Subject: assist suit for our parcel loaders

Hello,

Our loaders lift parcels from floor to belt all shift, and bad backs are our main cause of lost days. We want a powered lower-back assist suit, worn over work clothes, that takes 15 kg off the back at the shoulders in each lift. Plan for 800 lifts in an eight-hour shift on one charge. We expect to lease out 350 suits a year.

The suit may weigh 7.4 kg with its battery. A standing wearer must pass between roller cages, so it may be 650 mm wide at most. Lifting from the floor takes 105 degrees of bend at the hips, and walking takes 10 degrees backwards. The knees must part by 20 degrees each. The suit must keep up with a brisk walk, about 250 degrees a second at the hip, and must let the wearer walk when it is off or flat. Hands and arms stay free. One push must stop the assistance, and so must a broken wire in the stop circuit.

Shift-mates share suits, so one size must adjust without tools. The soft parts have to come off for washing. The battery must change without tools, and our chargers are for 48 V packs. The suits work indoors in dust, with some rain at the dock doors.

This is a premium product: a long life on lease matters more than the lowest price. A light-alloy workshop with a small sewing room will build it. It will pay only for plain moulds that open and shut, with no sliding cores, and it assembles by hand in small batches.

Please tell us what you would propose.

Kind regards

---

**What 15 kg at the shoulders asks of the hips**

15 kg is 147 N. The straps pull the trunk about 450 mm above the hips, so the suit needs 147 × 0.45 = 66 N m, or 33 N m at each hip, before its own weight. Something must take the reaction. Legs down to the floor would add mass and joints, so I press on the front of the thighs, 257 mm below the hip axis: 33 / 0.257 = 128 N, taken as 130 N a side.

Shoulders and thighs both push the frame forward, with (147 + 2 × 130) / 2 = 204 N a side, taken as 205 N. A waist belt alone would put that on the lower back, which is the place to be spared. A sling behind the buttocks takes it instead. It is anchored 82 mm ahead of the hip axis, so that it pulls back along the wearer's sides.

**Torque without a wide hip**

A direct drive is the simplest choice. The motor I can buy is 99 mm across with a 14 mm stack, and peaks at 7 N m. For 33 N m the stack grows 4.7 times, and each motor goes from 0.36 to about 1.7 kg. That is too heavy. A small motor with a 50 to 1 reducer is light, but at 250 degrees a second it spins at 2,100 rpm, and the wearer has to drag two gear stages round when the power is off.

One planetary stage of 8 to 1 lies between them: module 0.7, with a sun of 12 teeth, three planets of 36 and a ring of 84. Seen from the thigh, the magnet ring's inertia is 0.112 kg × (0.048 m)² × 64 = 0.017 kg m², which is small beside a leg.

The motor must give 33 / (8 × 0.94) = 4.4 N m in a lift. It is rated for 3.1 N m, or 23 N m at the hip. With a lift every 36 s and 3 s of full torque in each, the effective load is 33 × √(3/36) = 9.5 N m.

The gears sit in the stator's 70 mm bore. Beside the motor, carrier and bearings would add about 25 mm a side. Two 50 × 65 × 7 bearings carry the output, 18 mm apart. With the knees drawn together, the thigh's 130 N acts 150 mm inboard of their middle, which puts 130 × 159 / 18 = 1,150 N on the nearer one, against a rating of 6.1 kN.

Sun and planets are case-hardened, with ground seats and bores, and the ring gear is broached in heat-treated steel. Carrier, its plate and the output hub are 7075. Housing and cover are turned from 6061 tube.

**Letting the knees part**

A separate hinge would add width beside the hip. Instead the thigh tube is its own hinge pin: it leaves the hub backwards, 15 degrees below level, and turns there in a polymer bearing. From there it bends down and comes forward to the cuff. A pin in a slot limits the swing to 5 degrees inward and 25 outward.

The tube is 20 × 2 mm 6061. With the knees drawn together it sees about 36 N m at the hub's mouth, from the 130 N acting some 215 mm below and 175 mm inboard: 36,000 / 450 mm³ = 80 MPa. The cuff plate tilts 15 degrees each way on a shoulder screw, so that it lies flat on the thigh.

**Stops that do not rely on the controller**

The controller works from 15 degrees back to 120 forward. A steel pin in the hub meets the ends of a slot in the housing at 20 and 124 degrees, with 33 / 0.0485 = 680 N at full torque. Nitrile bumpers meet it 1.5 degrees earlier.

**A frame the workshop can weld**

A moulded composite back would need tooling and skills that this workshop lacks. Two bent 22 × 1.8 mm tubes of 6061 meet in a sleeve at the top, and a 2 mm back plate ties them together. At 33 N m the plain tube sees 33,000 / 534 mm³ = 62 MPa. The cable's 10 mm hole weakens each leg, so a 60 mm sleeve is bonded inside. I estimate 110 MPa at the hole's edge, still to be tested.

Each hip unit hangs on a bent hoop, whose leg slides 72 mm into the frame tube. Two M5 bolts, 37 mm apart, draw the tube into a saddle on the side plate: 33 / 0.037 = 890 N each. The saddle carries moment into the plate beyond the end of the hoop's weld.

**Covers from plain moulds**

The dome, back shell, battery case with its lid, switch case and plug hood are moulded. Openings run out to the rim, where a wedge on the core can shut them off. Round holes in the side walls are drilled in a jig, so no mould needs a slide. The plastics round the battery and the brake resistor are V0 grade.

**Power, stop and wiring**

The pack has 13 lithium-ion cells in series, 48 V and 2.6 Ah, or 450 kJ. A 105 degree lift gives 66 × 1.83 = 121 J. At half efficiency 800 lifts take 194 kJ, which leaves about 9 W for the electronics.

The pack slides into the back shell from below. Pulling one knob frees it, and after 69 mm it lifts away. A box-section spine on the wearer's side of the back plate carries it.

The stop button stands above the right hip. Each of its two poles holds one of two cut-offs on, so a broken lead stops the drives. When a full pack takes no charge, a 22 ohm resistor on the back plate takes the braking energy.

The motor's winding and the encoder readers sit on the fixed side of the joint, so no wire crosses the hip. One loom runs down inside each frame tube to a driver board behind the rotor.

**A harness that comes off**

Webbing carries the loads and padding lines it. Ladder locks adjust the shoulders, sides, sling and hips, and buckles close the chest, waist and thighs. Cuffs, sling and vest are sewn apart before they meet the frame. A cuff slides off its plate by hand. Sling and vest need their locks opened and six screws taken out, or eight with the sling's two end loops.

**Building and servicing it**

The frame is welded, drilled in a jig and coated. Each drive is closed as a unit: carrier into the ring gear, then the housing, and the rotor last, guided by a pilot on the sun's end. The drives are bolted to their side plates and slid into the frame. Looms, boards, battery dock and shell follow, then the thigh arms and domes, and the harness last. A drive unplugs at its own hip, under one hood.

**Check against the brief**

- 15 kg of assistance: missed when bent over. The limit of 33 N m a hip has no reserve, and the suit's own weight above the hips takes a share: the cells alone 0.65 × 9.81 × 0.19 = 1.2 N m. The drivers' limit must rise by the whole share, still to be worked out; the motors can peak at 7 × 8 × 0.94 = 53 N m. The frame must then be worked out again, and its strength at the cable holes is to be tested.
- Long life on lease: not shown. Each shift loads the frame's welds, the thigh tubes and the gears 800 times, and each tooth of the sun meshes under load several times in every lift. Their fatigue has to be worked out for your lease term, which I still need, and proved on a rig.
- 7.4 kg: missed. The pieces add up to about 8.4 kg, 14% over. The drives, steel gears and welded frame are the price of the torque and the long life. A kilogram is more than both motors weigh, 2 × 0.36 = 0.72 kg, so I see no cheap cure: would you accept 8.4 kg, plus what a widening frame adds? Release waits for your answer.
- 650 mm wide: met, 552 mm over the webbing on the domes.
- Hip travel of 105 and 10 degrees: met, 120 and 15.
- Knees 20 degrees apart: met, 25.
- 250 degrees a second: the voltage allows it, since the motor then makes 0.56 × 35 = 20 V against 39 V from a nearly empty pack. The drag on a walking wearer, powered and off, is to be tested.
- 800 lifts in eight hours: to be tested, since it rests on the assumed efficiency.
- Hands and arms free: met, nothing is fastened to them.
- Stop by one push or a broken wire: met. The only stop button is on the right, which suits a left-handed wearer less.
- One size, no tools: missed. Waists of 810 to 1,150 mm, work clothes included, fit, but the frame's width is fixed, with 352 mm between the sling's wings, so broader hips do not. Before release the frame must widen and lock by hand, within the 650 − 552 = 98 mm still free, and the thigh arms must swing further inward to match, or they hold the knees apart. The range has to follow from your loaders' hip widths, and the joint's stiffness has to be tested. The model has neither the widening frame nor the further swing yet.
- Washable soft parts: met, though sling and vest need a key and a spanner.
- Battery change without tools: met, by one knob.
- Your 48 V chargers: open. The 13 cells charge to 54.6 V, through the pack's own blade socket. Do your chargers stop at that voltage, and which plug do they have? If they don't match, the suit needs its own charger.
- Dust and rain: to be tested. The ball bearings are sealed, and the hoods and the stop switch have gaskets. Rain running down the back plate would creep under a bare shell, so a foam gasket lies under its rim, across the top and 156 mm down each side. The pack's mouth stays open below, so the main board needs a waterproof acrylic coating, with its sockets masked. The pack's switch is a sealed one. Its socket must be bedded in neutral silicone against the case and on the lid, and the silicone must also cover the ends of its leads. Neither coating nor silicone is in the model yet. A membrane on the case lets the closed pack breathe, and is meant to give way if a cell vents. Shell, board and pack must pass the rain test before release, and the membrane a venting test.
- Plain moulds: met, no opening needs a slide.
- 350 a year: not shown. The workshop's hours for 700 drives and 350 frames and harnesses have to be worked out.
- Cost: not costed.

design.py (build123d, millimetres) builds the pieces and their assembly, and ends with product, the parts list, where each made piece names the folder of its shop programs. Its other words: bodies: what moves as one, the first standing still; joins: how the copies of a body hold; joints: a tree, each at 0 in the pose drawn; after: joints that move first; holds_by: the pair that keeps a setting, or hand, or load; flexible: thin and springy; stops: copies that meet at the end of a range; couples: gears, screws, belts and cables; followers: pushed along until they touch; cables: drawn only; order: each copy with the way it comes from, and how far; show: about six seconds of the product at work; stands: false if it is held, hung or bolted down; comes_out: pulls right out; yearly: how many are made in a year; spec: the ratings, loads, sizes and flows of such a product; drives: what moves each axis; tools: tool points with their payload; tolerances: datums, sizes and fits that matter, by piece. Part 1 of 4:

FILE: design.py
"""Powered lower-back assist suit: two geared hip drives, a tube back frame, thigh arms with cuffs, and a harness."""
import functools
import math

from build123d import *

# The wearer faces +x and his right side is -y. In a drive's own frame z points outward along the hip axis,
# from the side plate's outer face. Turned pieces are rows of (radius, z) or (radius, z, chamfer).

# ---- Skeleton
CUFF_Z, THIGH_L = 110, 257  # the cuffs above the suit's lowest point, and the hip axis above them
HIP_Z = CUFF_Z + THIGH_L
HIP_Y = 208  # side plates' outer faces from the middle
RIGHT, LEFT = -1, 1
SIDES = (RIGHT, LEFT)
LEG_LEAN = 37  # the frame leaves each hip ring leaning back by this
BACK_LEAN = 10  # the upper frame leans forward by this
SNOUT_ANGLE = 195  # the dome's snout, from straight ahead and upward
HIP_RANGE = (-15, 120)  # the controller's limits; flexion is positive
HIP_STOPS = (-20, 124)  # where the stop pin meets the ends of its slot
CUFF_TILT = 15
SPREAD = (-5, 25)  # each thigh tube swivels in its hub, so that the knees can part
SLOT_ANGLE = SNOUT_ANGLE + sum(HIP_STOPS) / 2  # the middle of the housing's stop slot
CLEAR = {2: 2.4, 3: 3.4, 4: 4.5, 5: 5.5, 6: 6.6}  # clearance holes, ISO 273
PITCH = {2: 0.4, 3: 0.5, 4: 0.7, 5: 0.8, 6: 1, 8: 1}  # M8 is the plunger's fine thread
SLIP = 0.02  # off the radius of a pilot, and the bond line of a glued seat
PRESS = 0.02  # off the diameter of a bore that holds a pin or a bearing's outer ring
K5 = 0.005  # on the diameter of a journal that holds a bearing's inner ring

# ---- Planetary stage, 8 to 1
MODULE, SHIFT, BACKLASH = 0.7, 0.3, 0.04
SUN_TEETH, PLANET_TEETH, RING_TEETH, PLANETS = 12, 36, 84, 3
RATIO = 1 + RING_TEETH / SUN_TEETH
ORBIT = MODULE * (SUN_TEETH + PLANET_TEETH) / 2
SUN_TIP_R = MODULE * (SUN_TEETH / 2 + 1 + SHIFT)
PLANET_TIP_R = MODULE * (PLANET_TEETH / 2 + 1 - SHIFT)
RING_ADDENDUM = 0.7  # in modules: the ring's short tips stay off the planets' root fillets
RING_TIP_R = MODULE * (RING_TEETH / 2 - RING_ADDENDUM - SHIFT)
RING_ROOT_R = MODULE * (RING_TEETH / 2 + 1.25 - SHIFT)
GEAR_Z0, GEAR_Z1 = 8, 19  # the ring gear's teeth
SHIM_T, PLANET_W = 0.5, 9.8
PIN_D, PIN_L, NEEDLE_D, NEEDLE_L = 6, 24, 10, 9  # ISO 8734 pin in an HK0609
MAIN_BORE, MAIN_OD, MAIN_W = 50, 65, 7  # output bearings 6810 C3: their fits and the warm aluminium journals would take up normal play
ROTOR_BORE, ROTOR_OD, TIP_BORE, TIP_OD, SMALL_W = 15, 24, 5, 16, 5  # rotor bearings 6802 and 625
ROTOR_BEARING_Z, TIP_BEARING_Z = -1, 21
MAIN_JOURNAL_R, ROTOR_JOURNAL_R, TIP_JOURNAL_R = ((d + K5) / 2 for d in (MAIN_BORE, ROTOR_BORE, TIP_BORE))
MAIN_SEAT_R = (MAIN_OD - PRESS) / 2
TIP_SEAT_R, NEEDLE_SEAT_R = ((d - PRESS / 2) / 2 for d in (TIP_OD, NEEDLE_D))  # M7 for the 625, N6 for the HK0609: more would take up their play
ROTOR_SEAT_R = (ROTOR_OD + SLIP) / 2  # H7: the 6802's outer ring slides in with the rotor, and is bonded

# ---- Motor
STATOR_BORE, STATOR_OD, STATOR_Z0, STATOR_Z1, STATOR_SLOTS, WINDING = 70, 92, 2.5, 16.5, 36, 2.5
MOTOR_NM, PEAK_NM, EFFICIENCY = 3.1, 33, 0.94  # rated at the rotor; the driver's limit at the hip; of the gearing
AIR_GAP, MAGNET_T, POLES, YOKE_BORE, YOKE_OD, YOKE_Z0, YOKE_Z1 = 0.5, 1.5, 42, 96, 99, -4.2, STATOR_Z1 + 0.5
MAGNET_D, MAGNET_H, MAGNET_Z = 6, 2.5, -12  # the rotor encoder's magnet, magnetised across

# ---- Drive housing and cover
PILOT_R, PILOT_PLAY, FLANGE_R, BOLT_R, BOLTS = 55, 0.1, 67, 61, 6  # a 110 pilot, six M4 on 122
PLATE_T, PAN_T = 3, 1
FLANGE_Z, CEILING_Z, HOUSING_Z, HOUSING_BORE_R, SPIGOT_Z = 7, 26, 32, 53, -5
SCALLOP_R, SCALLOP_AT = 22, 80
RING_BOLT_R, RING_SEAT_Z, RING_FLANGE_R, RING_FLANGE_Z = 39.5, 28.5, 43.5, 22
STOP_R, STOP_W, STOP_DEEP, STOP_PIN_D, STOP_PIN_L = 48.5, 7, 5, 6, 16
BUMPER_D, BUMPER_H, BUMPER_SEAT, BUMPER_LEAD = 10, 5, 2, 1.5  # a bumper meets the pin so many degrees before the metal does
HALF_SWING = (HIP_STOPS[1] - HIP_STOPS[0]) / 2
STOP_HALF = HALF_SWING - math.degrees((STOP_W - STOP_PIN_D) / 2 / STOP_R)
BUMPER_ANGLE = HALF_SWING - BUMPER_LEAD + 2 * math.degrees(math.asin((STOP_PIN_D + BUMPER_D) / 4 / STOP_R))
READER_X, READER_SIZE, READER_SCREWS = -43.5, (22, 20), [(-42, -7), (-42, 7)]
KEY_R, KEY_ANGLE, KEY_Z = 60, 21, -2.5  # a dowel in one ear lets the housing, and so the stops, go on in one position only
LEAD_SLOT, LEAD_Z, LEAD_PITCH = (16, 6), 22, 3  # the motor's leads leave through the housing's wall, above the rotor; the slot passes their plugs
HOUSING = [(HOUSING_BORE_R, SPIGOT_Z, 0.4), (PILOT_R - PILOT_PLAY, SPIGOT_Z, 0.6), (PILOT_R - PILOT_PLAY, PAN_T), (FLANGE_R, PAN_T, 0.4), (FLANGE_R, FLANGE_Z, 0.4),
           (PILOT_R, FLANGE_Z), (PILOT_R, HOUSING_Z, 0.6), (STATOR_BORE / 2, HOUSING_Z, 0.4), (STATOR_BORE / 2, CEILING_Z, 0.5), (HOUSING_BORE_R, CEILING_Z)]
COVER_Z, COVER_SEAT_Z, COVER_R, COVER_FLAT, LEDGE_Z, LEDGE_R = -21, -5.5, 56.5, 59, -16, 45.5
COVER = [(LEDGE_R, COVER_Z), (COVER_R, COVER_Z, 1), (COVER_R, COVER_SEAT_Z), (FLANGE_R, COVER_SEAT_Z, 0.4), (FLANGE_R, -PLATE_T, 0.4), (PILOT_R, -PLATE_T, 0.5),
         (PILOT_R, LEDGE_Z), (LEDGE_R, LEDGE_Z, 0.4)]
BOARD_T, DRIVER_R, DRIVER_FLAT, DRIVER_SCREW_R = 1.6, 54, 45, 49.5
HEAD_HOLE, LOOM_D, LOOM_Z, SWITCH_CABLE_D = 8, 4.5, -10.7, 2.8
# All sockets of the driver board open on its flat, in a bay of the cover. They are plugged with the cover on.
SOCKETS_X, PHASE_PITCH, LOOM_Y, READER_Y, THERMISTOR_Y = DRIVER_FLAT - 1, 3.5, 18.2, -14.3, -23.9
PEG_D, PEG_PITCH, PEG_BACK = 3, 7.7, 4.6  # the pegs of a Micro-Fit socket, behind its mouth
BAY_Y0, BAY_Y1, BAY_CORNER, PASS_X, PASS_D = -26, 30, 4, 68, 14  # the drive's plugs come down to the bay through a hole in pan and side plate
THROAT_W = 32  # where the bay opens into the ledge's bore, the ledge ends blunt
# One hood goes over cover, board and plugs, and stands on a foam gasket all round. Collars under its ears set the squeeze.
GASKET_T, GASKET_GAP = 1.5, 1
HOOD_X1, HOOD_Z, HOOD_WALL, HOOD_EDGE, HOOD_BRIM, HOOD_BRIM_T, HOOD_EAR, HOOD_COLLAR, HOOD_HOLE = 81, -23, 1.5, 4, 3, 2, 9, 6, 7
HOOD_OUTLINE = [(HOOD_X1, -28, 5), (HOOD_X1, 28, 5), (0, 71, 10), (-61.5, 35.5, 10), (-61.5, -35.5, 10), (0, -71, 10)]
HOOD_SCREWS = [(65, 43.8), (-34, 58.9), (-68, 0), (-34, -58.9), (65, -43.8)]
HOOD_RIM_Z, TIE_X = -PLATE_T - GASKET_GAP, HOOD_X1 - HOOD_WALL - 3.8

# ---- Gearing, rotor and carrier
SLEEVE_R = STATOR_BORE / 2 - SLIP
RING_GEAR = [(MAIN_SEAT_R, GEAR_Z0 - MAIN_W, 0.5), (SLEEVE_R, GEAR_Z0 - MAIN_W, 0.5), (SLEEVE_R, STATOR_Z1), (SLEEVE_R + 1, STATOR_Z1), (SLEEVE_R + 1, RING_FLANGE_Z),
             (RING_FLANGE_R, RING_FLANGE_Z, 0.4), (RING_FLANGE_R, CEILING_Z, 0.4), (SLEEVE_R, CEILING_Z), (SLEEVE_R, CEILING_Z + 2, 0.5), (MAIN_SEAT_R, CEILING_Z + 2, 0.5),
             (MAIN_SEAT_R, GEAR_Z1), (RING_TIP_R, GEAR_Z1), (RING_TIP_R, GEAR_Z0), (MAIN_SEAT_R, GEAR_Z0)]
OUTPUT_Z, OUTPUT_R, OUTPUT_BOLT_R, DOWEL_D, DOWEL_L = 36, 27, 18, 4, 12  # six M5 on 36, two dowels
POST_R, POST_BORE_R, POCKET_R, POST_SCREW_R, POST_SEAT_Z = 24.5, 13.5, 14, 19.5, 3.2
# The hub takes one dowel in a hole and the other in a radial slot, and its spigot only leads it in, so any hub fits any carrier
DOWEL_SLOT, HUB_SPIGOT_R = 5, 7.9
OUTPUT_THREAD, POST_THREAD, PIN_DEEP, DOWEL_HOLE, POST_SEAT_D = 10, 9, 6, 7, 7.5
CARRIER = [(POST_BORE_R, GEAR_Z0), (POST_R, GEAR_Z0, 0.5), (POST_R, GEAR_Z1), (MAIN_JOURNAL_R, GEAR_Z1 + 0.5), (MAIN_JOURNAL_R, GEAR_Z1 + MAIN_W), (OUTPUT_R, GEAR_Z1 + MAIN_W),
           (OUTPUT_R, OUTPUT_Z, 0.5), (TIP_SEAT_R, OUTPUT_Z, 0.5), (TIP_SEAT_R, TIP_BEARING_Z), (6.5, TIP_BEARING_Z), (6.5, GEAR_Z1), (POST_BORE_R, GEAR_Z1)]
CARRIER_PLATE = [(ROTOR_SEAT_R, ROTOR_BEARING_Z, 0.4), (OUTPUT_R, ROTOR_BEARING_Z, 0.4), (OUTPUT_R, GEAR_Z0 - MAIN_W), (MAIN_JOURNAL_R, GEAR_Z0 - MAIN_W), (MAIN_JOURNAL_R, GEAR_Z0, 0.5),
                 (10.5, GEAR_Z0, 0.4), (10.5, ROTOR_BEARING_Z + SMALL_W), (ROTOR_SEAT_R, ROTOR_BEARING_Z + SMALL_W)]
PLANET = [(NEEDLE_SEAT_R, 0, 0.3), (PLANET_TIP_R, 0, 0.3), (PLANET_TIP_R, PLANET_W, 0.3), (NEEDLE_SEAT_R, PLANET_W, 0.3)]
SUN_Z0, SUN_SHANK_R, SUN_HEX, SUN_HEX_Z, JOURNAL_Z, CLIP_R, CLIP_W = 7.5, 3.5, 6, 0, 28, 2.4, 0.8  # groove for a DIN 471 circlip
SUN_PILOT_R, SUN_END_Z = 2.45, 38  # the pilot is in the sun's bearing before the magnets reach the stator
CLIP_Z = TIP_BEARING_Z + SMALL_W
SUN = [(0, MAGNET_Z + MAGNET_H), (SUN_SHANK_R - SLIP, MAGNET_Z + MAGNET_H, 0.5), (SUN_SHANK_R - SLIP, SUN_Z0), (SUN_TIP_R, SUN_Z0), (SUN_TIP_R, GEAR_Z1, 0.4),
       (SUN_SHANK_R, GEAR_Z1), (SUN_SHANK_R, TIP_BEARING_Z), (TIP_JOURNAL_R, TIP_BEARING_Z), (TIP_JOURNAL_R, JOURNAL_Z), (SUN_PILOT_R, JOURNAL_Z + 0.5),
       (SUN_PILOT_R, SUN_END_Z, 0.8), (0, SUN_END_Z)]
WEB_Z0, WEB_Z1, WEB_HOLE_D, WEB_HOLE_R, WEB_HOLES, SOCKET_HEX = -5, -1.8, 24, 30, 6, 6.05
ROTOR_HUB = [(SUN_HEX / 2, MAGNET_Z + 1), (7, MAGNET_Z + 1, 0.5), (7, WEB_Z0), (YOKE_OD / 2, WEB_Z0, 0.3), (YOKE_OD / 2, YOKE_Z0), (YOKE_BORE / 2 - SLIP, YOKE_Z0),
             (YOKE_BORE / 2 - SLIP, WEB_Z1, 0.4), (8.7, WEB_Z1), (8.7, ROTOR_BEARING_Z), (ROTOR_JOURNAL_R, ROTOR_BEARING_Z),
             (ROTOR_JOURNAL_R, SUN_Z0, 0.6), (SUN_SHANK_R, SUN_Z0, 0.3), (SUN_SHANK_R, SUN_HEX_Z - 1), (SUN_HEX / 2, SUN_HEX_Z - 1)]

# ---- Guard, dome and output hub
PAN_R, PAN_Z, PAN_BEND, GUARD_SCREWS, GUARD_SCREW_Z, GUARD_SCREW_FROM = 85, 20.5, 2, 8, 10, 30
# The seal ring makes a labyrinth with the dome's rim, and backs it against a knock; the gearing lies behind sealed bearings.
PAN_BORE_R, SEAL_BORE_R, SEAL_SEAT_R = PILOT_R + 0.2, 77, PAN_R - PAN_T - 0.15
SEAL_Z0, SEAL_STEP_Z, SEAL_Z1 = GUARD_SCREW_Z - 4, PAN_Z + 0.5, PAN_Z + 3
SEAL_RING = [(SEAL_BORE_R, SEAL_Z0, 0.4), (SEAL_SEAT_R, SEAL_Z0, 0.8), (SEAL_SEAT_R, SEAL_STEP_Z), (PAN_R + 0.3, SEAL_STEP_Z), (PAN_R + 0.3, SEAL_Z1, 0.4), (SEAL_BORE_R, SEAL_Z1, 0.4)]
DOME_R, DOME_RIM_Z, DOME_Z, DOME_CROWN, DOME_EDGE, WALL, DRAFT = 89, 20, 63, 220, 28, 2.5, 1.5
SNOUT_Z, SNOUT_ROOF, SNOUT_BLEND, SNOUT_BLEND_IN = 54.5, 2, 13, 10
SNOUT = [(30, 45, SNOUT_Z), (58, 33, SNOUT_Z), (78, 23.5, SNOUT_Z), (94, 18.5, SNOUT_Z), (105, 17.2, SNOUT_Z), (114, 14, 52)]  # along, half width, top
DOME_BOSS_Z, DOME_WELL_D = 57, 11
TUBE_Z, SOCKET_R, SOCKET_X0, SOCKET_X1, SOCKET_DEEP, SOCKET_BORE = 38, 13.5, 58, 104, 43.5, 20.5
HUB_Z, HUB_BOSS_R, HUB_SPIGOT_Z, HUB_THREAD, PILOT_ROOM = 44, 7, 33, 10, 6
# The hub's neck thickens on a ramp, has a fillet under it, and blends into the round socket. Its side view is rows of (x, z, radius).
NECK_HALF, NECK_Z, NECK_FILLET, NECK_BLEND, RAMP = 14, 24, 3, 10, [(30, HUB_Z, 0), (68, 52, 0)]
HUB_SIDE = [(-OUTPUT_R - 1, OUTPUT_Z, 0), (SOCKET_X0, OUTPUT_Z, NECK_FILLET), (SOCKET_X0, NECK_Z, 0), (SOCKET_X1, NECK_Z, 0), (SOCKET_X1, RAMP[1][1], 0), *RAMP[::-1], (-OUTPUT_R - 1, HUB_Z, 0)]
# The thigh tube turns in a 20 x 22 x 30 plain bearing (ISO 3547) and bears on a thrust ring. A pin through a slot in its unloaded end keeps it in and ends its swing.
SWIVEL_OD, SWIVEL_L, SWIVEL_RING_BORE, SWIVEL_RING_T, JOURNAL_D, JOURNAL_L = 22, 30, 14, 1.5, 19.9, 45
CROSS_PIN_D, CROSS_PIN_L, HUB_PIN_X, SWING_HOLE, SWING_SLOT = 5, 26, 69, 5.2, (8.5, 5.4)
TUBE_END_X = SOCKET_X1 - SOCKET_DEEP + SWIVEL_RING_T

# ---- Hip ring and back frame; on the side plate y runs along the frame's leg
HOOP_R, HOOP_D, HOOP_WALL, HOOP_WRAP, HOOP_LEG, HOOP_TAIL, HOOP_LEAD = 85, 18, 2.5, 188, 162, 20, 1
INSERT_D, INSERT_L = 12.7, 66  # a half-inch bar in the hoop's leg bears the bolts' squeeze
FRAME_Y = HIP_Y - PLATE_T - HOOP_D / 2
LOOM_ASIDE = HIP_Y + LOOM_Z - FRAME_Y  # the loom lies off the tube's middle, beside the switch lead
FRAME_D, FRAME_WALL, FRAME_BEND, FRAME_FROM, FRAME_KNEE, FRAME_BOLTS = 22, 1.8, 55, 90, 325, (108, 145)
ARCH_HALF, ARCH_HIGH, ARCH_GAP = 85, 150, 1
LOOM_HOLE, LOOM_OUT, LOOM_IN = 10, 235, 115  # along the leg and along the arch's side
SLEEVE_D, SLEEVE_WALL, SLEEVE_L = 18, 2, 60  # bonded in each leg, it makes up for the loom's hole
BRIDGE_D, BRIDGE_WALL, BRIDGE_L = 25, 1.4, 70
SPINE_W, SPINE_H, SPINE_WALL, SPINE_L = 25, 20, 1.5, 295  # a box tube from the bridge to the back plate's lower edge carries the battery
SIDE_R = HOOP_R + 2
# The frame bolts draw the frame tube into a saddle on the side plate's arm, so that the hip's moment goes past the hoop's weld.
# The saddle is loose: it finds its place on the tube, and is then screwed tight through oversize holes of the plate.
SADDLE_X0, SADDLE_X1, SADDLE_W, SADDLE_L = 64, 76, HOOP_D, 70
SADDLE_SCREWS, SADDLE_SCREW_HOLE = [(69, 98), (69, 155)], 7
SIDE_ARM = [(SIDE_R, 0, 0), (SIDE_R, 80, 6), (SADDLE_X1, 88, 6), (SADDLE_X1, 180, 14), (20, 180, 14), (20, 0, 0)]
BELT_POST = (68, 62)
SWITCH_SCREWS, SWITCH_LEAD, SWITCH_LEAD_D = [(53, 85), (35, 118)], (43, 153), 6
# The sling is anchored ahead of the hip axis, on a boss that is welded through the hoop, so that it pulls straight back on any wearer.
ANCHOR_ANGLE, ANCHOR_BOSS_D, ANCHOR_BOSS_L, ANCHOR_BOSS_HOLE, ANCHOR_THREAD, ANCHOR_Y = 15, 10, 17, 10.1, 12, FRAME_Y - HOOP_D / 2 - 1
ANCHOR_T, ANCHOR_REACH, ANCHOR_SLOT, ANCHOR_BAR, ANCHOR_EYE_R = 2, 13, (4, 27), 5, 7
POST_L, POST_AF, WASHER_D, WASHER_T = 25, 8, 15, 1
# On the back plate x runs to the wearer's right, y up from the frame's knees and z rearward.
BACK_T = 2
BACK_OUTLINE = [(92, -147, 16), (92, 15, 30), (140, 80, 8), (87, 152, 40), (37, 152, 3), (37, 135, 3)]  # one half
BACK_WINDOWS, WINDOW_CORNER = [((-38, -112), 36, 44), ((38, -112), 36, 44), ((0, 98), 64, 50)], 12
LIP_W, LIP_L, LIP_ANGLE = 140, 10, 30  # the lower edge is flared, and leads the battery in
BACK_LIP = [(BACK_OUTLINE[0][1], BACK_T / 2), (BACK_OUTLINE[0][1] - 2, BACK_T / 2, 1.5 * BACK_T),
            (BACK_OUTLINE[0][1] - 2 - LIP_L * math.cos(math.radians(LIP_ANGLE)), BACK_T / 2 - LIP_L * math.sin(math.radians(LIP_ANGLE)))]
SHOULDER_Y = 70
STRAP_SCREWS = [(SHOULDER_Y, 96), (SHOULDER_Y, 122)]
BACK_GROMMETS, BACK_GROMMET_HOLE = [(-42, 36), (42, 36)], 12
MAIN_AT, MAIN_SIZE, MAIN_SCREWS, MAIN_LIFT = (0, -18), (124, 72), (114, 62), 8
LOOM_SOCKET_X, LOOM_SOCKET_Y, SWITCH_SOCKET_X, SUPPLY_SOCKET_Y = BACK_GROMMETS[1][0] + LOOM_ASIDE, 10, 24, -44  # the mouths of the main board's sockets
BRAKE_SOCKET_X, RESISTOR_AT, RESISTOR_SCREWS = 44, (73, -15), [(-9.9, -9.15), (9.9, 9.15)]  # a 25 W resistor in its aluminium case
RESISTOR_SIZE, FUSE_SIZE, FUSE_Y, FUSE_LUG_T = (14, 27.3, 14), (7, 16, 7), -3.5, 0.5  # a thermal fuse lies against its flank, under one of its screws
SHELL_Y0, SHELL_Y1, SHELL_HALF, SHELL_CORNER, SHELL_EDGE = -146, 56, 91, 16, 12
SHELL_CROWN = [(-160, 56), (-48, 48), (70, 21)]
SHELL_STEP, SHELL_STEP_DOWN, SHELL_STEP_EDGE = 2, 14, 1  # a crease runs round the flanks, so far under the crown
SHELL_GASKET, SHELL_GASKET_END = (-0.5, WALL), -100  # its edges, inward from the shell's outline; it ends above the plunger. The gate lies under the upper rim, and its vestige sinks into the foam
SHELL_SHORT, SHELL_LONG = [(-74, 40), (74, 40)], [(-79, -72), (79, -72)]  # the shell's screws
SHELL_SCREWS = SHELL_SHORT + SHELL_LONG
TAPPING_D, TAPPING_PILOT, TAPPING_GRIP, TAPPING_SHORT, TAPPING_LONG, BOSS_D, BOSS_BORE = 2.9, 2.3, 9, 25, 45, 7.2, 4.4

# ---- Battery, its dock and the switch case
PACK_Y0, PACK_Y1, PACK_W, PACK_H, PACK_CORNER, PACK_EDGE, PACK_WALL, PACK_PLAY = -192, -78, 144, 41, 6, 4, 2, 0.15
CELL_D, CELL_L, CELLS = 18.4, 65, (7, 6)
PLUG_W, PLUG_H, DOCK_SCREWS = 24, 10, [(-18, -68), (18, -68)]
MAIN_SWITCH_AT, BUTTON_HOLE = (-174, 22), 16.5
VENT_HOLE, VENT_D, VENT_T = 6, 12, 0.3  # a membrane on the pack's other flank, opposite the switch
# The lid's two runners slide in the rebates of two latch blocks. The left block holds the pull plunger, the right one a ball detent
RUNNER_X, RUNNER_Y0, RUNNER_Y1, RUNNER_PLAY, RUNNER_LEAD, NOSE_CHAMFER = 78, -144, -82, 0.25, (1.5, 6), 1
BLOCK_X, BLOCK_Y, LATCH_SIZE, LATCH_SCREWS, LATCH_OFF = 81, -106, (12, 52, 16), [(-1.5, -20), (-1.5, 20)], 9
LATCH_Y, LATCH_Z, LATCH_PIN_D, LATCH_TRAVEL, LATCH_NOTCH, LATCH_PLAY = BLOCK_Y - LATCH_OFF, 9, 4, 4, 13, 0.2
REBATE_X, REBATE_H = BLOCK_X - RUNNER_X - RUNNER_PLAY, PACK_WALL + 2 * PACK_PLAY
# Teeth on the pack's walls, as (out, along). The second catch holds a pack that is let go short of home; the detent holds it while the knob is pulled
CATCH, CATCH_PITCH, DETENT_BUMP, TOOTH_H = [(-1, 0), (2.5, 0), (2.5, 1), (-1, 9.5)], 12, [(-1, -1.8), (1, 1.7), (1, 3), (-1, 11)], 11
DETENT_L, DETENT_BALL, DETENT_STROKE, DETENT_X = 14, 3.5, 1, PACK_W / 2 + 1.1
GRIP_Y, GRIP_PITCH, GRIPS, GRIP_SIZE = -171, 8, 4, (100, 2.4, 0.8)
SWITCH_OUTLINE = [(62, 69, 4), (62, 174, 8), (26, 174, 16), (26, 89, 4)]
SWITCH_H, SWITCH_WALL, SWITCH_EDGE, STOP_AT, LAMPS_AT, LAMP_D = 35, 2, 3.5, (153, 20), [(127, 23), (113, 23)], 5
SWITCH_GASKET = (-0.5, 3)  # its edges, inward from the case's outline; the screws' bosses set its squeeze

# ---- Thigh arm and cuff
THIGH_D, THIGH_WALL, THIGH_BEND, THIGH_BOW, THIGH_HEEL_X = 20, 2, 40, 153, -116
CUFF_Y, PIVOT_X = 95, 25
KNUCKLE_X0, KNUCKLE_X1, KNUCKLE_R, KNUCKLE_DEEP, KNUCKLE_BORE, PADDLE_X, PADDLE_IN, PADDLE_OUT, KNUCKLE_PIN_X = -72, 47, 13.5, 36, 20.1, -23, 8.8, 4, -50
# The plate tilts on a shoulder screw that is seated in the knuckle; the long thrust washer and the screw's head take the thigh's moment.
# The wave washer lies in a seat of the knuckle, out of that load's way, and keeps the play closed on the head's side.
BUSH_OD, BUSH_FLANGE, SHOULDER_D, SHOULDER_L, WAVE_GAP, WAVE_SEAT_D, PIVOT_PLAY = 10, 1, 8, 10, 0.7, 15.5, 0.15
THRUST_L, THRUST_W, THRUST_T, TILT_PIN_D, TILT_PIN_L, TILT_R = 40, 20, 1.5, 4, 16, 15
KNUCKLE = [(0, KNUCKLE_X0 + KNUCKLE_DEEP), (KNUCKLE_BORE / 2, KNUCKLE_X0 + KNUCKLE_DEEP), (KNUCKLE_BORE / 2, KNUCKLE_X0, 0.5), (KNUCKLE_R, KNUCKLE_X0, 1), (KNUCKLE_R, KNUCKLE_X1, 2), (0, KNUCKLE_X1)]
THIGH_PLATE_T, THIGH_PLATE_H = 4, 46
SHOULDER_SEAT = SHOULDER_L - PIVOT_PLAY - BUSH_FLANGE - THIGH_PLATE_T - THRUST_T

# ---- Harness: each band is a row of (x, y, bend radius) on its middle line, and stands along its own z
# Webbing carries every load; the pads only line it. Cuffs, sling and vest are sewn apart, and come off for washing with no seam cut.
PAD_T, STRAP_T, WEB_T, WIDE, NARROW, BELT_W = 5, 5, 1.5, 38, 25, 100
LAID = WEB_T + 0.4  # from a strap to its end, which lies back on it
WEB_ON_PAD, WEB_ON_STRAP = (PAD_T + WEB_T) / 2, (STRAP_T + WEB_T) / 2
BUCKLE_REACH, BUCKLE_SHIFT, BUCKLE_SINK, EYE_H, EYE_R = 29.5, 13.5, 1.1, 6.3, 2.3  # the eyes of a 38 mm side-release buckle that adjusts at both ends
LOCK_EYE = [(1.5, 0, EYE_R), (1.5, EYE_H, EYE_R), (8, EYE_H, 4), (16, LAID, 4)]  # round a bar of a 25 mm ladder lock: from the middle of its slot, and up
CUSHION_SIZE = (56, 64, PAD_T)  # the pivot screw's head lies in a hole of the pad, under a cushion
CUFF_FRONT, CUFF_REAR, CUFF_SIDE, CUFF_FRONT_R, CUFF_REAR_R, CUFF_H, CUFF_HEAD_HOLE = 111, -48, 78, 56, 40, 72, 18
PLATE_Y = CUFF_Y + CUFF_SIDE + PAD_T / 2 + THIGH_PLATE_T  # the thigh plate's outer face
KNUCKLE_Y = PLATE_Y + THRUST_T + PIVOT_PLAY + PADDLE_IN
WAIST_Z0, WAIST_Z1, WAIST_BACK, WAIST_SIDE, WAIST_KNEE, WAIST_TIP, BELT_Z, BELT_FRONT = HIP_Z + 67, HIP_Z + 185, -112, 160, 66, 53, HIP_Z + 101, 167
POST_Y = HIP_Y - PLATE_T - POST_L
SLING_LINE = ANCHOR_Y - (ANCHOR_T + EYE_H) / 2  # the sling's webbing passes inside the hoods
SLING_SIDE, SLING_BACK, SLING_BEND = SLING_LINE - WEB_ON_PAD, -205, 110
CHEST_X, CHEST_Z, LOOP_AT, BACK_PAD_HALF = 149, HIP_Z + 340, 190, 95


def polar(radius, angle):
    return radius * math.cos(math.radians(angle)), radius * math.sin(math.radians(angle))


def circle_of(radius, count, first=0):
    return [polar(radius, first + k * 360 / count) for k in range(count)]


def hip(side, angle, z=0):
    """A drive's frame: z outward, x at that angle from straight ahead."""
    x, up = polar(1, angle)
    return Location(Plane((0, side * (HIP_Y + z), HIP_Z), (x, 0, up), (0, side, 0)))


def on_leg(out, along, y):
    """A point that lies so far out from the hip axis and so far along the frame's leg."""
    (ox, oz), (ax, az) = polar(out, LEG_LEAN), polar(along, LEG_LEAN + 90)
    return Vector(ox + ax, y, HIP_Z + oz + az)


LEG = on_leg(0, 1, 0) - on_leg(0, 0, 0)
OUTWARD = on_leg(1, 0, 0) - on_leg(0, 0, 0)
REAR = Vector(-math.cos(math.radians(BACK_LEAN)), 0, math.sin(math.radians(BACK_LEAN)))
ARCH_Z = -BACK_T - FRAME_D / 2
BACK = Plane(on_leg(HOOP_R, FRAME_KNEE, 0) - REAR * ARCH_Z, (0, -1, 0), REAR)


def on_back(x, y, z):
    return BACK.from_local_coords((x, y, z))


def frame_path(side):
    return [on_leg(HOOP_R, FRAME_FROM, side * FRAME_Y), on_leg(HOOP_R, FRAME_KNEE, side * FRAME_Y),
            on_back(-side * ARCH_HALF, ARCH_HIGH, ARCH_Z), on_back(-side * ARCH_GAP, ARCH_HIGH, ARCH_Z)]


def frame_holes(side):
    """Mouth, direction, diameter and depth of the cross bolts' and the loom's holes."""
    _, knee, top, _ = frame_path(side)
    up = (top - knee).normalized()
    inward = up.cross(REAR) * side
    return [*((on_leg(HOOP_R + FRAME_D / 2, along, side * FRAME_Y), -OUTWARD, CLEAR[5], FRAME_D + 2) for along in FRAME_BOLTS),
            (on_leg(HOOP_R - FRAME_D / 2, LOOM_OUT, side * FRAME_Y), OUTWARD, LOOM_HOLE, FRAME_D / 2),
            (knee + up * LOOM_IN + inward * FRAME_D / 2, -inward, LOOM_HOLE, FRAME_D / 2)]


def thigh_path(side):
    arm = hip(side, SNOUT_ANGLE, TUBE_Z)
    return [(arm * Pos(TUBE_END_X, 0)).position, (arm * Pos(THIGH_BOW, 0)).position,
            Vector(THIGH_HEEL_X, side * KNUCKLE_Y, CUFF_Z), Vector(KNUCKLE_X0 + KNUCKLE_DEEP, side * KNUCKLE_Y, CUFF_Z)]


def swung_pin(side, spread):
    """Where the hub's pin lies in the thigh tube at that spread: along z, with x along the tube."""
    return Plane(hip(side, SNOUT_ANGLE, TUBE_Z) * Location((HUB_PIN_X, 0, 0), (side * spread, 0, 0)))


def thigh_holes(side):
    """Mouth, direction, diameter and depth of the two ends of the swivel's slot, and of the knuckle pin's hole."""
    play = math.degrees((SWING_HOLE - CROSS_PIN_D) / THIGH_D)
    ends = [swung_pin(side, SPREAD[0] + play), swung_pin(side, SPREAD[1] - play)]
    return [*((end.origin + end.z_dir * THIGH_D / 2, -end.z_dir, SWING_HOLE, THIGH_D + 2) for end in ends),
            (Vector(KNUCKLE_PIN_X, side * (KNUCKLE_Y + THIGH_D / 2), CUFF_Z), Vector(0, -side, 0), CROSS_PIN_D, THIGH_D + 2)]


# ---- Sketch helpers
def chamfered(rows):
    """The corners of a turned piece's half section, with its chamfers cut."""
    points = []
    for k, row in enumerate(rows):
        here = Vector(row[:2])
        ways = [(Vector(rows[(k + step) % len(rows)][:2]) - here).normalized() for step in (-1, 1)]
        points += [here + way * row[2] for way in ways] if len(row) > 2 else [here]
    return [(p.X, p.Y) for p in points]


def half_section(rows):
    with BuildSketch(Plane.XZ) as section:
        with BuildLine():
            Polyline(*chamfered(rows), close=True)
        make_face()
    return section.sketch


def runs(rows, closed=False):
    """Straights (a, b) and arcs (a, b, centre, angle) along rows of (x, y, corner radius)."""
    out, at = [], None if closed else Vector(rows[0][:2])
    for k in range(len(rows)) if closed else range(1, len(rows) - 1):
        before, here, after = (Vector(rows[(k + step) % len(rows)][:2]) for step in (-1, 0, 1))
        come, go, radius = (here - before).normalized(), (after - here).normalized(), rows[k][2]
        turn = math.atan2(come.cross(go).Z, come.dot(go))
        a, b = (here + way * radius * math.tan(abs(turn) / 2) for way in (-come, go))
        out += [(at, a)]
        if radius:
            out += [(a, b, a + Vector(-come.Y, come.X) * math.copysign(radius, turn), math.degrees(turn))]
        at = b
    return [(at, out[0][1]), *out[1:]] if closed else [*out, (at, Vector(rows[-1][:2]))]


def run_length(run):
    return (run[1] - run[0]).length if len(run) == 2 else (run[0] - run[2]).length * math.radians(abs(run[3]))


def on_run(run, share, offset=0):
    """The point at that share of a straight or arc, moved to its left by offset."""
    if len(run) == 2:
        way = (run[1] - run[0]).normalized()
        return run[0] + (run[1] - run[0]) * share + Vector(-way.Y, way.X) * offset
    spoke = (run[0] - run[2]).rotate(Axis.Z, run[3] * share)
    return run[2] + spoke - spoke.normalized() * math.copysign(1, run[3]) * offset


def on_path(rows, distance, offset=0):
    path = runs(rows)
    while len(path) > 1 and distance > run_length(path[0]):
        distance -= run_length(path.pop(0))
    return on_run(path[0], distance / run_length(path[0]), offset)


def path_length(rows):
    return sum(map(run_length, runs(rows)))


def left_of(way):
    return Vector(-way.Y, way.X)


def row_at(point, *radius):
    return point.X, point.Y, *radius


def beside(rows, offset):
    """The rows of a band that lies so far to the left of this one."""
    ways = [(Vector(b[:2]) - Vector(a[:2])).normalized() for a, b in zip(rows, rows[1:])]
    return [row_at(Vector(row[:2]) + left_of(come + go) * offset / (1 + come.dot(go)), *(radius - math.copysign(1, come.cross(go).Z) * offset for radius in row[2:]))
            for row, come, go in zip(rows, ways[:1] + ways, ways + ways[-1:])]


def crossing(a, way, b, other):
    """Where the line from a along way meets the one from b along other."""
    return a + way * ((b - a).cross(other).Z / way.cross(other).Z)


def edges_of(path, offset=0):
    return [Edge.make_line(on_run(run, 0, offset), on_run(run, 1, offset)) if len(run) == 2
            else Edge.make_three_point_arc(*(on_run(run, share, offset) for share in (0, 0.5, 1))) for run in path]


def outline(rows, inset=0):
    """A face inside counter-clockwise rows of (x, y, corner radius)."""
    return Face(Wire(edges_of(runs(rows, closed=True), inset)))


def arc_slot(radius, middle, half, wide):
    """A slot round the origin that reaches half degrees to each side of the middle angle."""
    at = lambda r, angle: Vector(polar(r, middle + angle))
    tip = lambda way: at(radius, way * half) + at(wide / 2, way * (half + 90))
    inner, outer = radius - wide / 2, radius + wide / 2
    return Face(Wire([Edge.make_three_point_arc(at(outer, -half), at(outer, 0), at(outer, half)), Edge.make_three_point_arc(at(outer, half), tip(1), at(inner, half)),
                      Edge.make_three_point_arc(at(inner, half), at(inner, 0), at(inner, -half)), Edge.make_three_point_arc(at(inner, -half), tip(-1), at(outer, -half))]))


def both_halves(rows):
    return [*rows, *((-x, y, radius) for x, y, radius in reversed(rows))]


def about(middle, wide):
    return middle - wide / 2, middle + wide / 2


def oblong(x0, x1, y0, y1, radius):
    return [(x1, y0, radius), (x1, y1, radius), (x0, y1, radius), (x0, y0, radius)]


def involute_gear(teeth, shift, tip_r, root_r, thinner):
    """Flanks of a 20 degree spur gear with a tooth on +x: for each tooth, the points of both flanks."""
    pressure = math.radians(20)
    base_r = MODULE * teeth / 2 * math.cos(pressure)
    roll = lambda angle: math.tan(angle) - angle
    half = lambda r: math.degrees((math.pi / 2 + 2 * shift * math.tan(pressure) - thinner / MODULE) / teeth + roll(pressure) - roll(math.acos(min(base_r / r, 1))))
    start = max(base_r, root_r)
    radii = [root_r] * (root_r < base_r) + [start + (tip_r - start) * k / 4 for k in range(5)]
    return [([polar(r, k * 360 / teeth - half(r)) for r in radii], [polar(r, k * 360 / teeth + half(r)) for r in reversed(radii)]) for k in range(teeth)]


def gear_face(flanks):
    edges = []
    for (rise, fall), (following, _) in zip(flanks, flanks[1:] + flanks[:1]):
        edges += [Edge.make_spline([Vector(p) for p in rise]), Edge.make_line(rise[-1], fall[0]), Edge.make_spline([Vector(p) for p in fall]), Edge.make_line(fall[-1], following[0])]
    return Face(Wire(edges))


def ring_flanks():
    return involute_gear(RING_TEETH, -SHIFT, RING_ROOT_R, RING_TIP_R - 0.1, -BACKLASH)


def drilled(d, depth, thread=0, thread_depth=0):
    """A blind hole down from z = 0 that ends in a 140 degree point; a thread is drawn at its major diameter."""
    mouth = [(thread / 2, 0), (thread / 2, -thread_depth), (d / 2, -thread_depth)] if thread else [(d / 2, 0)]
    with BuildPart(mode=Mode.PRIVATE) as hole:
        revolve(half_section([(0, 0), *mouth, (d / 2, -depth), (0, -depth - d / 2 * math.tan(math.radians(20)))]), Axis.Z)
    return hole.part


def tapped(size, depth):
    return drilled(size - PITCH[size], depth + 3 * PITCH[size], size, depth)


def at_z(points, z):
    return [(x, y, z) for x, y in points]


def from_below(points, z):
    return [Location((x, y, z), (180, 0, 0)) for x, y in points]


FLANGE_BOLTS = circle_of(BOLT_R, BOLTS, 30)
DRIVE_BOLTS, COVER_BOLTS = FLANGE_BOLTS[::2], FLANGE_BOLTS[1::2]  # three hold the drive while the cover is off
RING_BOLTS = circle_of(RING_BOLT_R, BOLTS, 30)
OUTPUT_BOLTS = circle_of(OUTPUT_BOLT_R, BOLTS, 30)
DOWELS = circle_of(OUTPUT_BOLT_R, 2)
PINS = circle_of(ORBIT, PLANETS)
POST_SCREWS = circle_of(POST_SCREW_R, PLANETS, 60)
DRIVER_SCREWS = circle_of(DRIVER_SCREW_R, 4, 45)
BUMPERS = [polar(STOP_R, way * BUMPER_ANGLE) for way in SIDES]
SIDE_BOLTS = circle_of(BOLT_R, BOLTS, SLOT_ANGLE - LEG_LEAN + 30)
SIDE_HOOD_SCREWS = [(y, x) for x, y in HOOD_SCREWS]
KEY = polar(KEY_R, KEY_ANGLE)
SIDE_KEYS = [polar(KEY_R, SLOT_ANGLE - LEG_LEAN - side * KEY_ANGLE) for side in SIDES]  # plate and pan serve both hips; in the other hip's hole no screw lines up
PAN_KEYS = [polar(KEY_R, KEY_ANGLE - side * (SLOT_ANGLE - LEG_LEAN - 90)) for side in SIDES]
ANCHOR_X, ANCHOR_Z = polar(HOOP_R, ANCHOR_ANGLE)
GUARD_ANGLES = [GUARD_SCREW_FROM + k * 360 / GUARD_SCREWS for k in range(GUARD_SCREWS)]
MAIN_HOLES = [(MAIN_AT[0] + i * MAIN_SCREWS[0] / 2, MAIN_AT[1] + j * MAIN_SCREWS[1] / 2) for i in (-1, 1) for j in (-1, 1)]
LATCH_HOLES = [(side * (x - BLOCK_X), BLOCK_Y + y) for side in SIDES for x, y in LATCH_SCREWS]
RESISTOR_HOLES = [(RESISTOR_AT[0] + x, RESISTOR_AT[1] + y) for x, y in RESISTOR_SCREWS]
STRAP_HOLES = [(-side * x, y) for side in SIDES for x, y in STRAP_SCREWS]


def radial(angle, radius, z):
    """A place on a cylinder about z, whose own z points outward."""
    return Location(Plane((*polar(radius, angle), z), (0, 0, 1), (*polar(1, angle), 0)))


# ---- The hip drive
def make_drive_housing():
    with BuildPart() as housing:
        revolve(half_section(HOUSING), Axis.Z)
        with BuildSketch(Plane.XY.offset(PAN_T)):  # scallops leave six ears
            with PolarLocations(SCALLOP_AT, BOLTS):
                Circle(SCALLOP_R)
        extrude(amount=FLANGE_Z - PAN_T, mode=Mode.SUBTRACT)
        with BuildSketch(Plane.XY.offset(HOUSING_Z)):  # the stop slot
            add(arc_slot(STOP_R, 0, STOP_HALF, STOP_W))
        extrude(amount=-STOP_DEEP, mode=Mode.SUBTRACT)
        with Locations(at_z(BUMPERS, HOUSING_Z)):
            Hole(BUMPER_D / 2, BUMPER_SEAT)
        with Locations(at_z(FLANGE_BOLTS, FLANGE_Z)):
            Hole(2, FLANGE_Z)
        with Locations(at_z([KEY], FLANGE_Z)):
            Hole((DOWEL_D - PRESS) / 2, FLANGE_Z)
        with Locations(at_z(RING_BOLTS, HOUSING_Z)):
            CounterBoreHole(CLEAR[3] / 2, 3, HOUSING_Z - RING_SEAT_Z, HOUSING_Z - CEILING_Z)
        with Locations(at_z(READER_SCREWS, HOUSING_Z)):
            Hole(1, HOUSING_Z - CEILING_Z)
        with BuildSketch(Plane.YZ.offset(-PILOT_R)):
            with Locations((0, LEAD_Z)):
                SlotOverall(*LEAD_SLOT)
        extrude(amount=4, mode=Mode.SUBTRACT)
    return housing.part


def make_drive_cover():
    with BuildPart() as cover:
        revolve(half_section(COVER), Axis.Z)
        with BuildSketch(Plane.XY.offset(COVER_SEAT_Z)):
            Circle(FLANGE_R + 2)  # six flats leave the ears
            RegularPolygon(COVER_FLAT, BOLTS, major_radius=False, rotation=30, mode=Mode.SUBTRACT)
            with Locations(COVER_BOLTS):
                Circle(CLEAR[4] / 2)
            with Locations(DRIVE_BOLTS):
                Circle(HEAD_HOLE / 2)
        extrude(amount=-PLATE_T - COVER_SEAT_Z, mode=Mode.SUBTRACT)
        with BuildSketch(Plane.XY.offset(LEDGE_Z)):  # tapped through the ledge
            with Locations(DRIVER_SCREWS):
                Circle(1.5)
        extrude(amount=COVER_Z - LEDGE_Z, mode=Mode.SUBTRACT)
        with BuildSketch(Plane.XY.offset(COVER_Z)):  # the bay for the plugs
            add(outline(oblong(DRIVER_FLAT, HOOD_X1, BAY_Y0, BAY_Y1, BAY_CORNER)))
            with Locations((DRIVER_FLAT, 0)):
                Rectangle(2 * BAY_CORNER, THROAT_W)
        extrude(amount=-PLATE_T - COVER_Z, mode=Mode.SUBTRACT)
    return cover.part


def make_ring_gear():
    with BuildPart() as gear:
        revolve(half_section(RING_GEAR), Axis.Z)
        extrude(Pos(0, 0, GEAR_Z0) * gear_face(ring_flanks()), GEAR_Z1 - GEAR_Z0, (0, 0, 1), mode=Mode.SUBTRACT)
        with Locations(at_z(RING_BOLTS, CEILING_Z)):
            Hole(1.5, CEILING_Z - RING_FLANGE_Z)
    return gear.part


def make_planet_gear():
    with BuildPart() as planet:
        revolve(half_section(PLANET), Axis.Z)
        teeth = involute_gear(PLANET_TEETH, -SHIFT, PLANET_TIP_R + 0.1, PLANET_TIP_R - 2.25 * MODULE, BACKLASH)
        extrude(gear_face(teeth), PLANET_W, (0, 0, 1), mode=Mode.INTERSECT)
    return planet.part


def make_sun_gear():
    with BuildPart() as sun:
        revolve(half_section(SUN), Axis.Z)
        with BuildSketch(Plane.XY.offset(SUN_Z0)):  # the gaps between the teeth
            Circle(SUN_TIP_R + 1)
            add(gear_face(involute_gear(SUN_TEETH, SHIFT, SUN_TIP_R + 0.05, SUN_TIP_R - 2.25 * MODULE, BACKLASH)), mode=Mode.SUBTRACT)
        extrude(amount=GEAR_Z1 - SUN_Z0, mode=Mode.SUBTRACT)
        with BuildSketch(Plane.XY.offset(SUN_HEX_Z)):  # the hexagon that the rotor drives
            Circle(SUN_TIP_R)
            RegularPolygon(SUN_HEX / 2, 6, major_radius=False, mode=Mode.SUBTRACT)
        extrude(amount=MAGNET_Z, mode=Mode.SUBTRACT)
        with BuildSketch(Plane.XY.offset(CLIP_Z)):
            Circle(TIP_BORE)
            Circle(CLIP_R, mode=Mode.SUBTRACT)
        extrude(amount=CLIP_W, mode=Mode.SUBTRACT)
    return sun.part


def make_rotor_hub():
    with BuildPart() as hub:
        revolve(half_section(ROTOR_HUB), Axis.Z)
        with BuildSketch(Plane.XY.offset(SUN_HEX_Z)):
            RegularPolygon(SOCKET_HEX / 2, 6, major_radius=False)
        extrude(amount=MAGNET_Z, mode=Mode.SUBTRACT)
        with Locations(at_z(circle_of(WEB_HOLE_R, WEB_HOLES), WEB_Z1)):
            Hole(WEB_HOLE_D / 2, WEB_Z1 - WEB_Z0)
    return hub.part


def make_output_carrier():
    with BuildPart() as carrier:
        revolve(half_section(CARRIER), Axis.Z)
        with BuildSketch(Plane.XY.offset(GEAR_Z0)):  # room for the planets leaves three posts
            with Locations(PINS):
                Circle(POCKET_R)
        extrude(amount=GEAR_Z1 - GEAR_Z0, mode=Mode.SUBTRACT)
        for places, hole in ((from_below(PINS, GEAR_Z1), drilled(PIN_D - PRESS, PIN_DEEP + 1)), (from_below(POST_SCREWS, GEAR_Z0), tapped(4, POST_THREAD)),
                             (at_z(OUTPUT_BOLTS, OUTPUT_Z), tapped(5, OUTPUT_THREAD)), (at_z(DOWELS, OUTPUT_Z), drilled(DOWEL_D - PRESS, DOWEL_HOLE))):
            with Locations(places):
                add(hole, mode=Mode.SUBTRACT)
    return carrier.part


def make_carrier_plate():
    with BuildPart() as plate:
        revolve(half_section(CARRIER_PLATE), Axis.Z)
        with Locations(PINS):
            Hole(PIN_D / 2)
        with Locations(from_below(POST_SCREWS, ROTOR_BEARING_Z)):
            CounterBoreHole(CLEAR[4] / 2, POST_SEAT_D / 2, POST_SEAT_Z - ROTOR_BEARING_Z)
    return plate.part


def tangent(radius, x, y):
    """Where a line from this point touches a circle round the origin, on the point's side of the x axis."""
    return polar(radius, math.degrees(math.atan2(y, x) + math.copysign(math.acos(radius / math.hypot(x, y)), y)))

def hub_plan():
    flank = [tangent(OUTPUT_R, SOCKET_X0, -NECK_HALF), (SOCKET_X0, -NECK_HALF), (SOCKET_X1, -NECK_HALF)]
    with BuildSketch(mode=Mode.PRIVATE) as plan:
        Circle(OUTPUT_R)
        Polygon(*flank, *((x, -y) for x, y in reversed(flank)), align=None)
    return plan.face()


def make_output_hub():
    plan, mouth = hub_plan(), Plane((SOCKET_X1, 0, TUBE_Z), (0, 1, 0), (1, 0, 0))
    barrel, beyond = TUBE_Z + SOCKET_R, TUBE_Z + 2 * SOCKET_R
    round_socket = outline([(SOCKET_X0, barrel, NECK_BLEND), (SOCKET_X1, barrel, 0), (SOCKET_X1, beyond, 0), (SOCKET_X0, beyond, 0)])
    with BuildPart() as hub:
        extrude(Plane.XZ * outline(HUB_SIDE), OUTPUT_R + 1, both=True)  # flange, neck and socket
        extrude(plan, DOME_BOSS_Z, (0, 0, 1), mode=Mode.INTERSECT)
        revolve(Plane.XZ * round_socket, Axis(mouth.origin, mouth.z_dir), mode=Mode.SUBTRACT)
        revolve(half_section([(0, HUB_SPIGOT_Z), (HUB_SPIGOT_R, HUB_SPIGOT_Z, 0.4), (HUB_SPIGOT_R, OUTPUT_Z), (HUB_BOSS_R, HUB_Z), (HUB_BOSS_R, DOME_BOSS_Z, 0.4), (0, DOME_BOSS_Z)]), Axis.Z)
        with Locations(mouth):
            Hole(SOCKET_BORE / 2, SOCKET_DEEP)
            CounterSinkHole(SWIVEL_OD / 2, SWIVEL_OD / 2 + 0.4, SWIVEL_L, 90)
        with Locations(from_below([(0, 0)], HUB_SPIGOT_Z)):  # room for the sun's pilot
            add(drilled(PILOT_ROOM, PILOT_ROOM), mode=Mode.SUBTRACT)
        with Locations(OUTPUT_BOLTS):
            Hole(CLEAR[5] / 2)
        for point, d in ((DOWELS[0], DOWEL_D), ((STOP_R, 0), STOP_PIN_D - PRESS), ((HUB_PIN_X, 0), CROSS_PIN_D)):
            with Locations(point):
                Hole(d / 2)
        with BuildSketch(Plane.XY.offset(OUTPUT_Z)), Locations(DOWELS[1]):
            SlotOverall(DOWEL_SLOT, DOWEL_D + SLIP)
        extrude(amount=HUB_Z - OUTPUT_Z, mode=Mode.SUBTRACT)
        with Locations((0, 0, DOME_BOSS_Z)):
            add(tapped(5, HUB_THREAD), mode=Mode.SUBTRACT)
    return hub.part


def make_stop_bumper():
    with BuildPart() as bumper:
        with BuildSketch():
            Circle(BUMPER_D / 2)
        extrude(amount=BUMPER_H)
    return bumper.part


def make_guard_pan():
    with BuildPart() as pan:
        rows = [(PAN_BORE_R, PAN_T / 2), (PAN_R - PAN_T / 2, PAN_T / 2, PAN_BEND + PAN_T / 2), (PAN_R - PAN_T / 2, PAN_Z)]
        revolve(Plane.XZ * band_section(rows, PAN_T), Axis.Z)
        for points, d in ((FLANGE_BOLTS + HOOD_SCREWS + PAN_KEYS, CLEAR[4]), ([(PASS_X, 0)], PASS_D)):
            with Locations(at_z(points, PAN_T)):
                Hole(d / 2, PAN_T)
        with Locations([radial(angle, PAN_R, GUARD_SCREW_Z) for angle in GUARD_ANGLES]):
            Hole(CLEAR[3] / 2, 2 * PAN_T)
    return pan.part


def make_seal_ring():
    with BuildPart() as ring:
        revolve(half_section(SEAL_RING), Axis.Z)
        with Locations([radial(angle, PAN_R, GUARD_SCREW_Z) for angle in GUARD_ANGLES]):
            Hole(1.5, PAN_R - SEAL_BORE_R + 1)
    return ring.part


def snout_section(x, half, top, foot, draft=DRAFT):
    """An arch across the snout, on legs that stand out by the draft."""
    spring, lean = TUBE_Z - 2, math.tan(math.radians(draft))
    arch = [Vector(x, (half - lean * (top - spring) * math.sin(t)) * math.cos(t), spring + (top - spring) * math.sin(t)) for t in (k * math.pi / 8 for k in range(9))]
    a, b = (Vector(x, way * (half + lean * (spring - foot)), foot) for way in (1, -1))
    return Face(Wire([Edge.make_line(a, arch[0]), Edge.make_spline(arch, [arch[0] - a, b - arch[-1]]), Edge.make_line(arch[-1], b), Edge.make_line(b, a)]))


@functools.cache
def dome_body(inset=0):
    """The dome's outside, or with an inset the room in it, which is open at the rim and at the snout's tip."""
    foot, lean = DOME_RIM_Z - bool(inset), math.tan(math.radians(DRAFT))
    with BuildPart(mode=Mode.PRIVATE) as body:
        with BuildSketch(Plane.XZ) as profile:
            with Locations((0, DOME_Z - DOME_CROWN)):
                Circle(DOME_CROWN - inset)
            Polygon((0, foot), (DOME_R - inset + lean * (DOME_RIM_Z - foot), foot), (DOME_R - inset - lean * (70 - DOME_RIM_Z), 70), (0, 70), align=None, mode=Mode.INTERSECT)
            fillet(profile.vertices().sort_by(Axis.Y)[-2], DOME_EDGE - inset)
        revolve(axis=Axis.Z)
        rows = SNOUT + [(SNOUT[-1][0] + 2, SNOUT[-1][1] - 0.9, SNOUT[-1][2] - 0.9)] * bool(inset)
        loft([snout_section(x, half - inset * 1.05, top - SNOUT_ROOF * bool(inset), foot) for x, half, top in rows])
        meeting = body.edges().filter_by(GeomType.BSPLINE).filter_by(lambda edge: edge.bounding_box().max.X < DOME_R + 10 and edge.bounding_box().max.Z > DOME_RIM_Z + 1)
        fillet(meeting, SNOUT_BLEND_IN if inset else SNOUT_BLEND)
    return body.part


@functools.cache
def dome_well():
    """The boss under the crown, and the well and hole in it for the screw."""
    seat, r = DOME_BOSS_Z + WALL, DOME_WELL_D / 2
    with BuildPart(mode=Mode.PRIVATE) as boss:
        revolve(half_section([(0, DOME_BOSS_Z), (r + WALL - 0.3, DOME_BOSS_Z), (r + WALL, DOME_Z - 1), (0, DOME_Z - 1)]), Axis.Z)
    with BuildPart(mode=Mode.PRIVATE) as well:
        revolve(half_section([(0, DOME_BOSS_Z), (CLEAR[5] / 2, DOME_BOSS_Z), (CLEAR[5] / 2 + 0.05, seat), (r, seat), (r + 0.2, DOME_Z + 1), (0, DOME_Z + 1)]), Axis.Z)
    return boss.part, well.part


def make_dome():
    boss, well = dome_well()
    outside, room = dome_body(), dome_body(WALL)
    with BuildPart() as dome:
        add(outside)
        add(room, mode=Mode.SUBTRACT)
        add(boss)
        add(well, mode=Mode.SUBTRACT)
    return dome.part


def make_driver_board():
    """It lies in the cover turned half round."""
    with BuildPart() as board:
        with BuildSketch():
            Circle(DRIVER_R)
            with Locations((-DRIVER_FLAT, 0)):
                Rectangle(DRIVER_R, 2 * DRIVER_R, align=(Align.MAX, Align.CENTER), mode=Mode.SUBTRACT)
            with Locations(DRIVER_SCREWS):
                Circle(1.6, mode=Mode.SUBTRACT)
            with Locations((PEG_BACK - SOCKETS_X, -LOOM_Y)), GridLocations(1, PEG_PITCH, 1, 2):
                Circle(PEG_D / 2, mode=Mode.SUBTRACT)
        extrude(amount=BOARD_T)
    return board.part


# ---- Tubes and plates
def bent_tube(points, radius, d, wall, holes):
    with BuildPart() as tube:
        with BuildLine() as centre:
            FilletPolyline(*points, radius=radius)
        with BuildSketch(Plane(points[0], z_dir=points[1] - points[0])):
            Circle(d / 2)
            Circle(d / 2 - wall, mode=Mode.SUBTRACT)
        sweep(path=centre.wire())
        for mouth, way, hole, depth in holes:
            with BuildSketch(Plane(mouth - way, z_dir=way)):
                Circle(hole / 2)
            extrude(amount=depth + 1, mode=Mode.SUBTRACT)
    return tube.part


def make_frame_tube_right():
    return bent_tube(frame_path(RIGHT), FRAME_BEND, FRAME_D, FRAME_WALL, frame_holes(RIGHT))


def make_frame_tube_left():
    return mirror(make_frame_tube_right(), Plane.XZ)


def make_frame_sleeve():
    with BuildPart() as sleeve:
        with BuildSketch():
            Circle(SLEEVE_D / 2)
            Circle(SLEEVE_D / 2 - SLEEVE_WALL, mode=Mode.SUBTRACT)
        extrude(amount=SLEEVE_L / 2, both=True)
        with Locations(radial(180, SLEEVE_D / 2, 0)):
            Hole(LOOM_HOLE / 2, SLEEVE_D / 2)
    return sleeve.part


def make_thigh_tube_right():
    path, middle = thigh_path(RIGHT), swung_pin(RIGHT, sum(SPREAD) / 2)
    bent = bent_tube(path, THIGH_BEND, THIGH_D, THIGH_WALL, thigh_holes(RIGHT))
    with BuildPart() as tube:
        add(bent)
        with BuildSketch(Plane(path[0], z_dir=middle.x_dir)):  # the journal
            Circle(THIGH_D)
            Circle(JOURNAL_D / 2, mode=Mode.SUBTRACT)
        extrude(amount=JOURNAL_L, both=True, mode=Mode.SUBTRACT)
        with BuildSketch(middle):  # the slot joins the two holes
            SlotOverall(*SWING_SLOT, rotation=90)
        extrude(amount=THIGH_D, both=True, mode=Mode.SUBTRACT)
    return tube.part


def make_thigh_tube_left():
    return mirror(make_thigh_tube_right(), Plane.XZ)


def make_hip_hoop():
    with BuildPart() as hoop:
        with BuildLine() as centre:
            Line((HOOP_R, HOOP_LEG), (HOOP_R, 0))
            ring = CenterArc((0, 0), HOOP_R, 0, -HOOP_WRAP)
            Line(ring @ 1, ring @ 1 + (ring % 1) * HOOP_TAIL)
        with BuildSketch(Plane((HOOP_R, HOOP_LEG, 0), z_dir=(0, -1, 0))):
            Circle(HOOP_D / 2)
            Circle(HOOP_D / 2 - HOOP_WALL, mode=Mode.SUBTRACT)
        sweep(path=centre.wire())
        with Locations([Location((HOOP_R, along, 0), (0, 90, 0)) for along in FRAME_BOLTS]):
            Cylinder(CLEAR[5] / 2, HOOP_D + 2, mode=Mode.SUBTRACT)
        chamfer([end.outer_wire().edge() for end in hoop.faces().filter_by(GeomType.PLANE)], HOOP_LEAD)
        with Locations(polar(HOOP_R, ANCHOR_ANGLE - LEG_LEAN)):
            Hole(ANCHOR_BOSS_HOLE / 2)
    return hoop.part


def make_sling_boss():
    with BuildPart() as boss:
        with BuildSketch():
            Circle(ANCHOR_BOSS_D / 2)
        extrude(amount=-ANCHOR_BOSS_L)
        add(tapped(5, ANCHOR_THREAD), mode=Mode.SUBTRACT)
    return boss.part


def make_sling_anchor():
    """The sling pulls towards -x."""
    wide, high = ANCHOR_SLOT
    back, front, end = -ANCHOR_REACH - wide / 2 - ANCHOR_BAR, wide / 2 + ANCHOR_BAR - ANCHOR_REACH, high / 2 + ANCHOR_BAR
    with BuildPart() as anchor:
        with BuildSketch():
            add(outline([(back, -end, 3), (front, -end, 5), (ANCHOR_EYE_R, -3, 5), (ANCHOR_EYE_R, 3, 5), (front, end, 5), (back, end, 3)]))
            Circle(CLEAR[5] / 2, mode=Mode.SUBTRACT)
            with Locations((-ANCHOR_REACH, 0)):
                RectangleRounded(wide, high, 1, mode=Mode.SUBTRACT)
        extrude(amount=ANCHOR_T)
    return anchor.part


def make_hoop_insert():
    """Its outer end is at z = 0."""
    with BuildPart() as insert:
        with BuildSketch():
            Circle(INSERT_D / 2)
        extrude(amount=-INSERT_L)
        with Locations([Location((0, 0, along - HOOP_LEG), (0, 90, 0)) for along in FRAME_BOLTS]):
            Hole(CLEAR[6] / 2)
    return insert.part
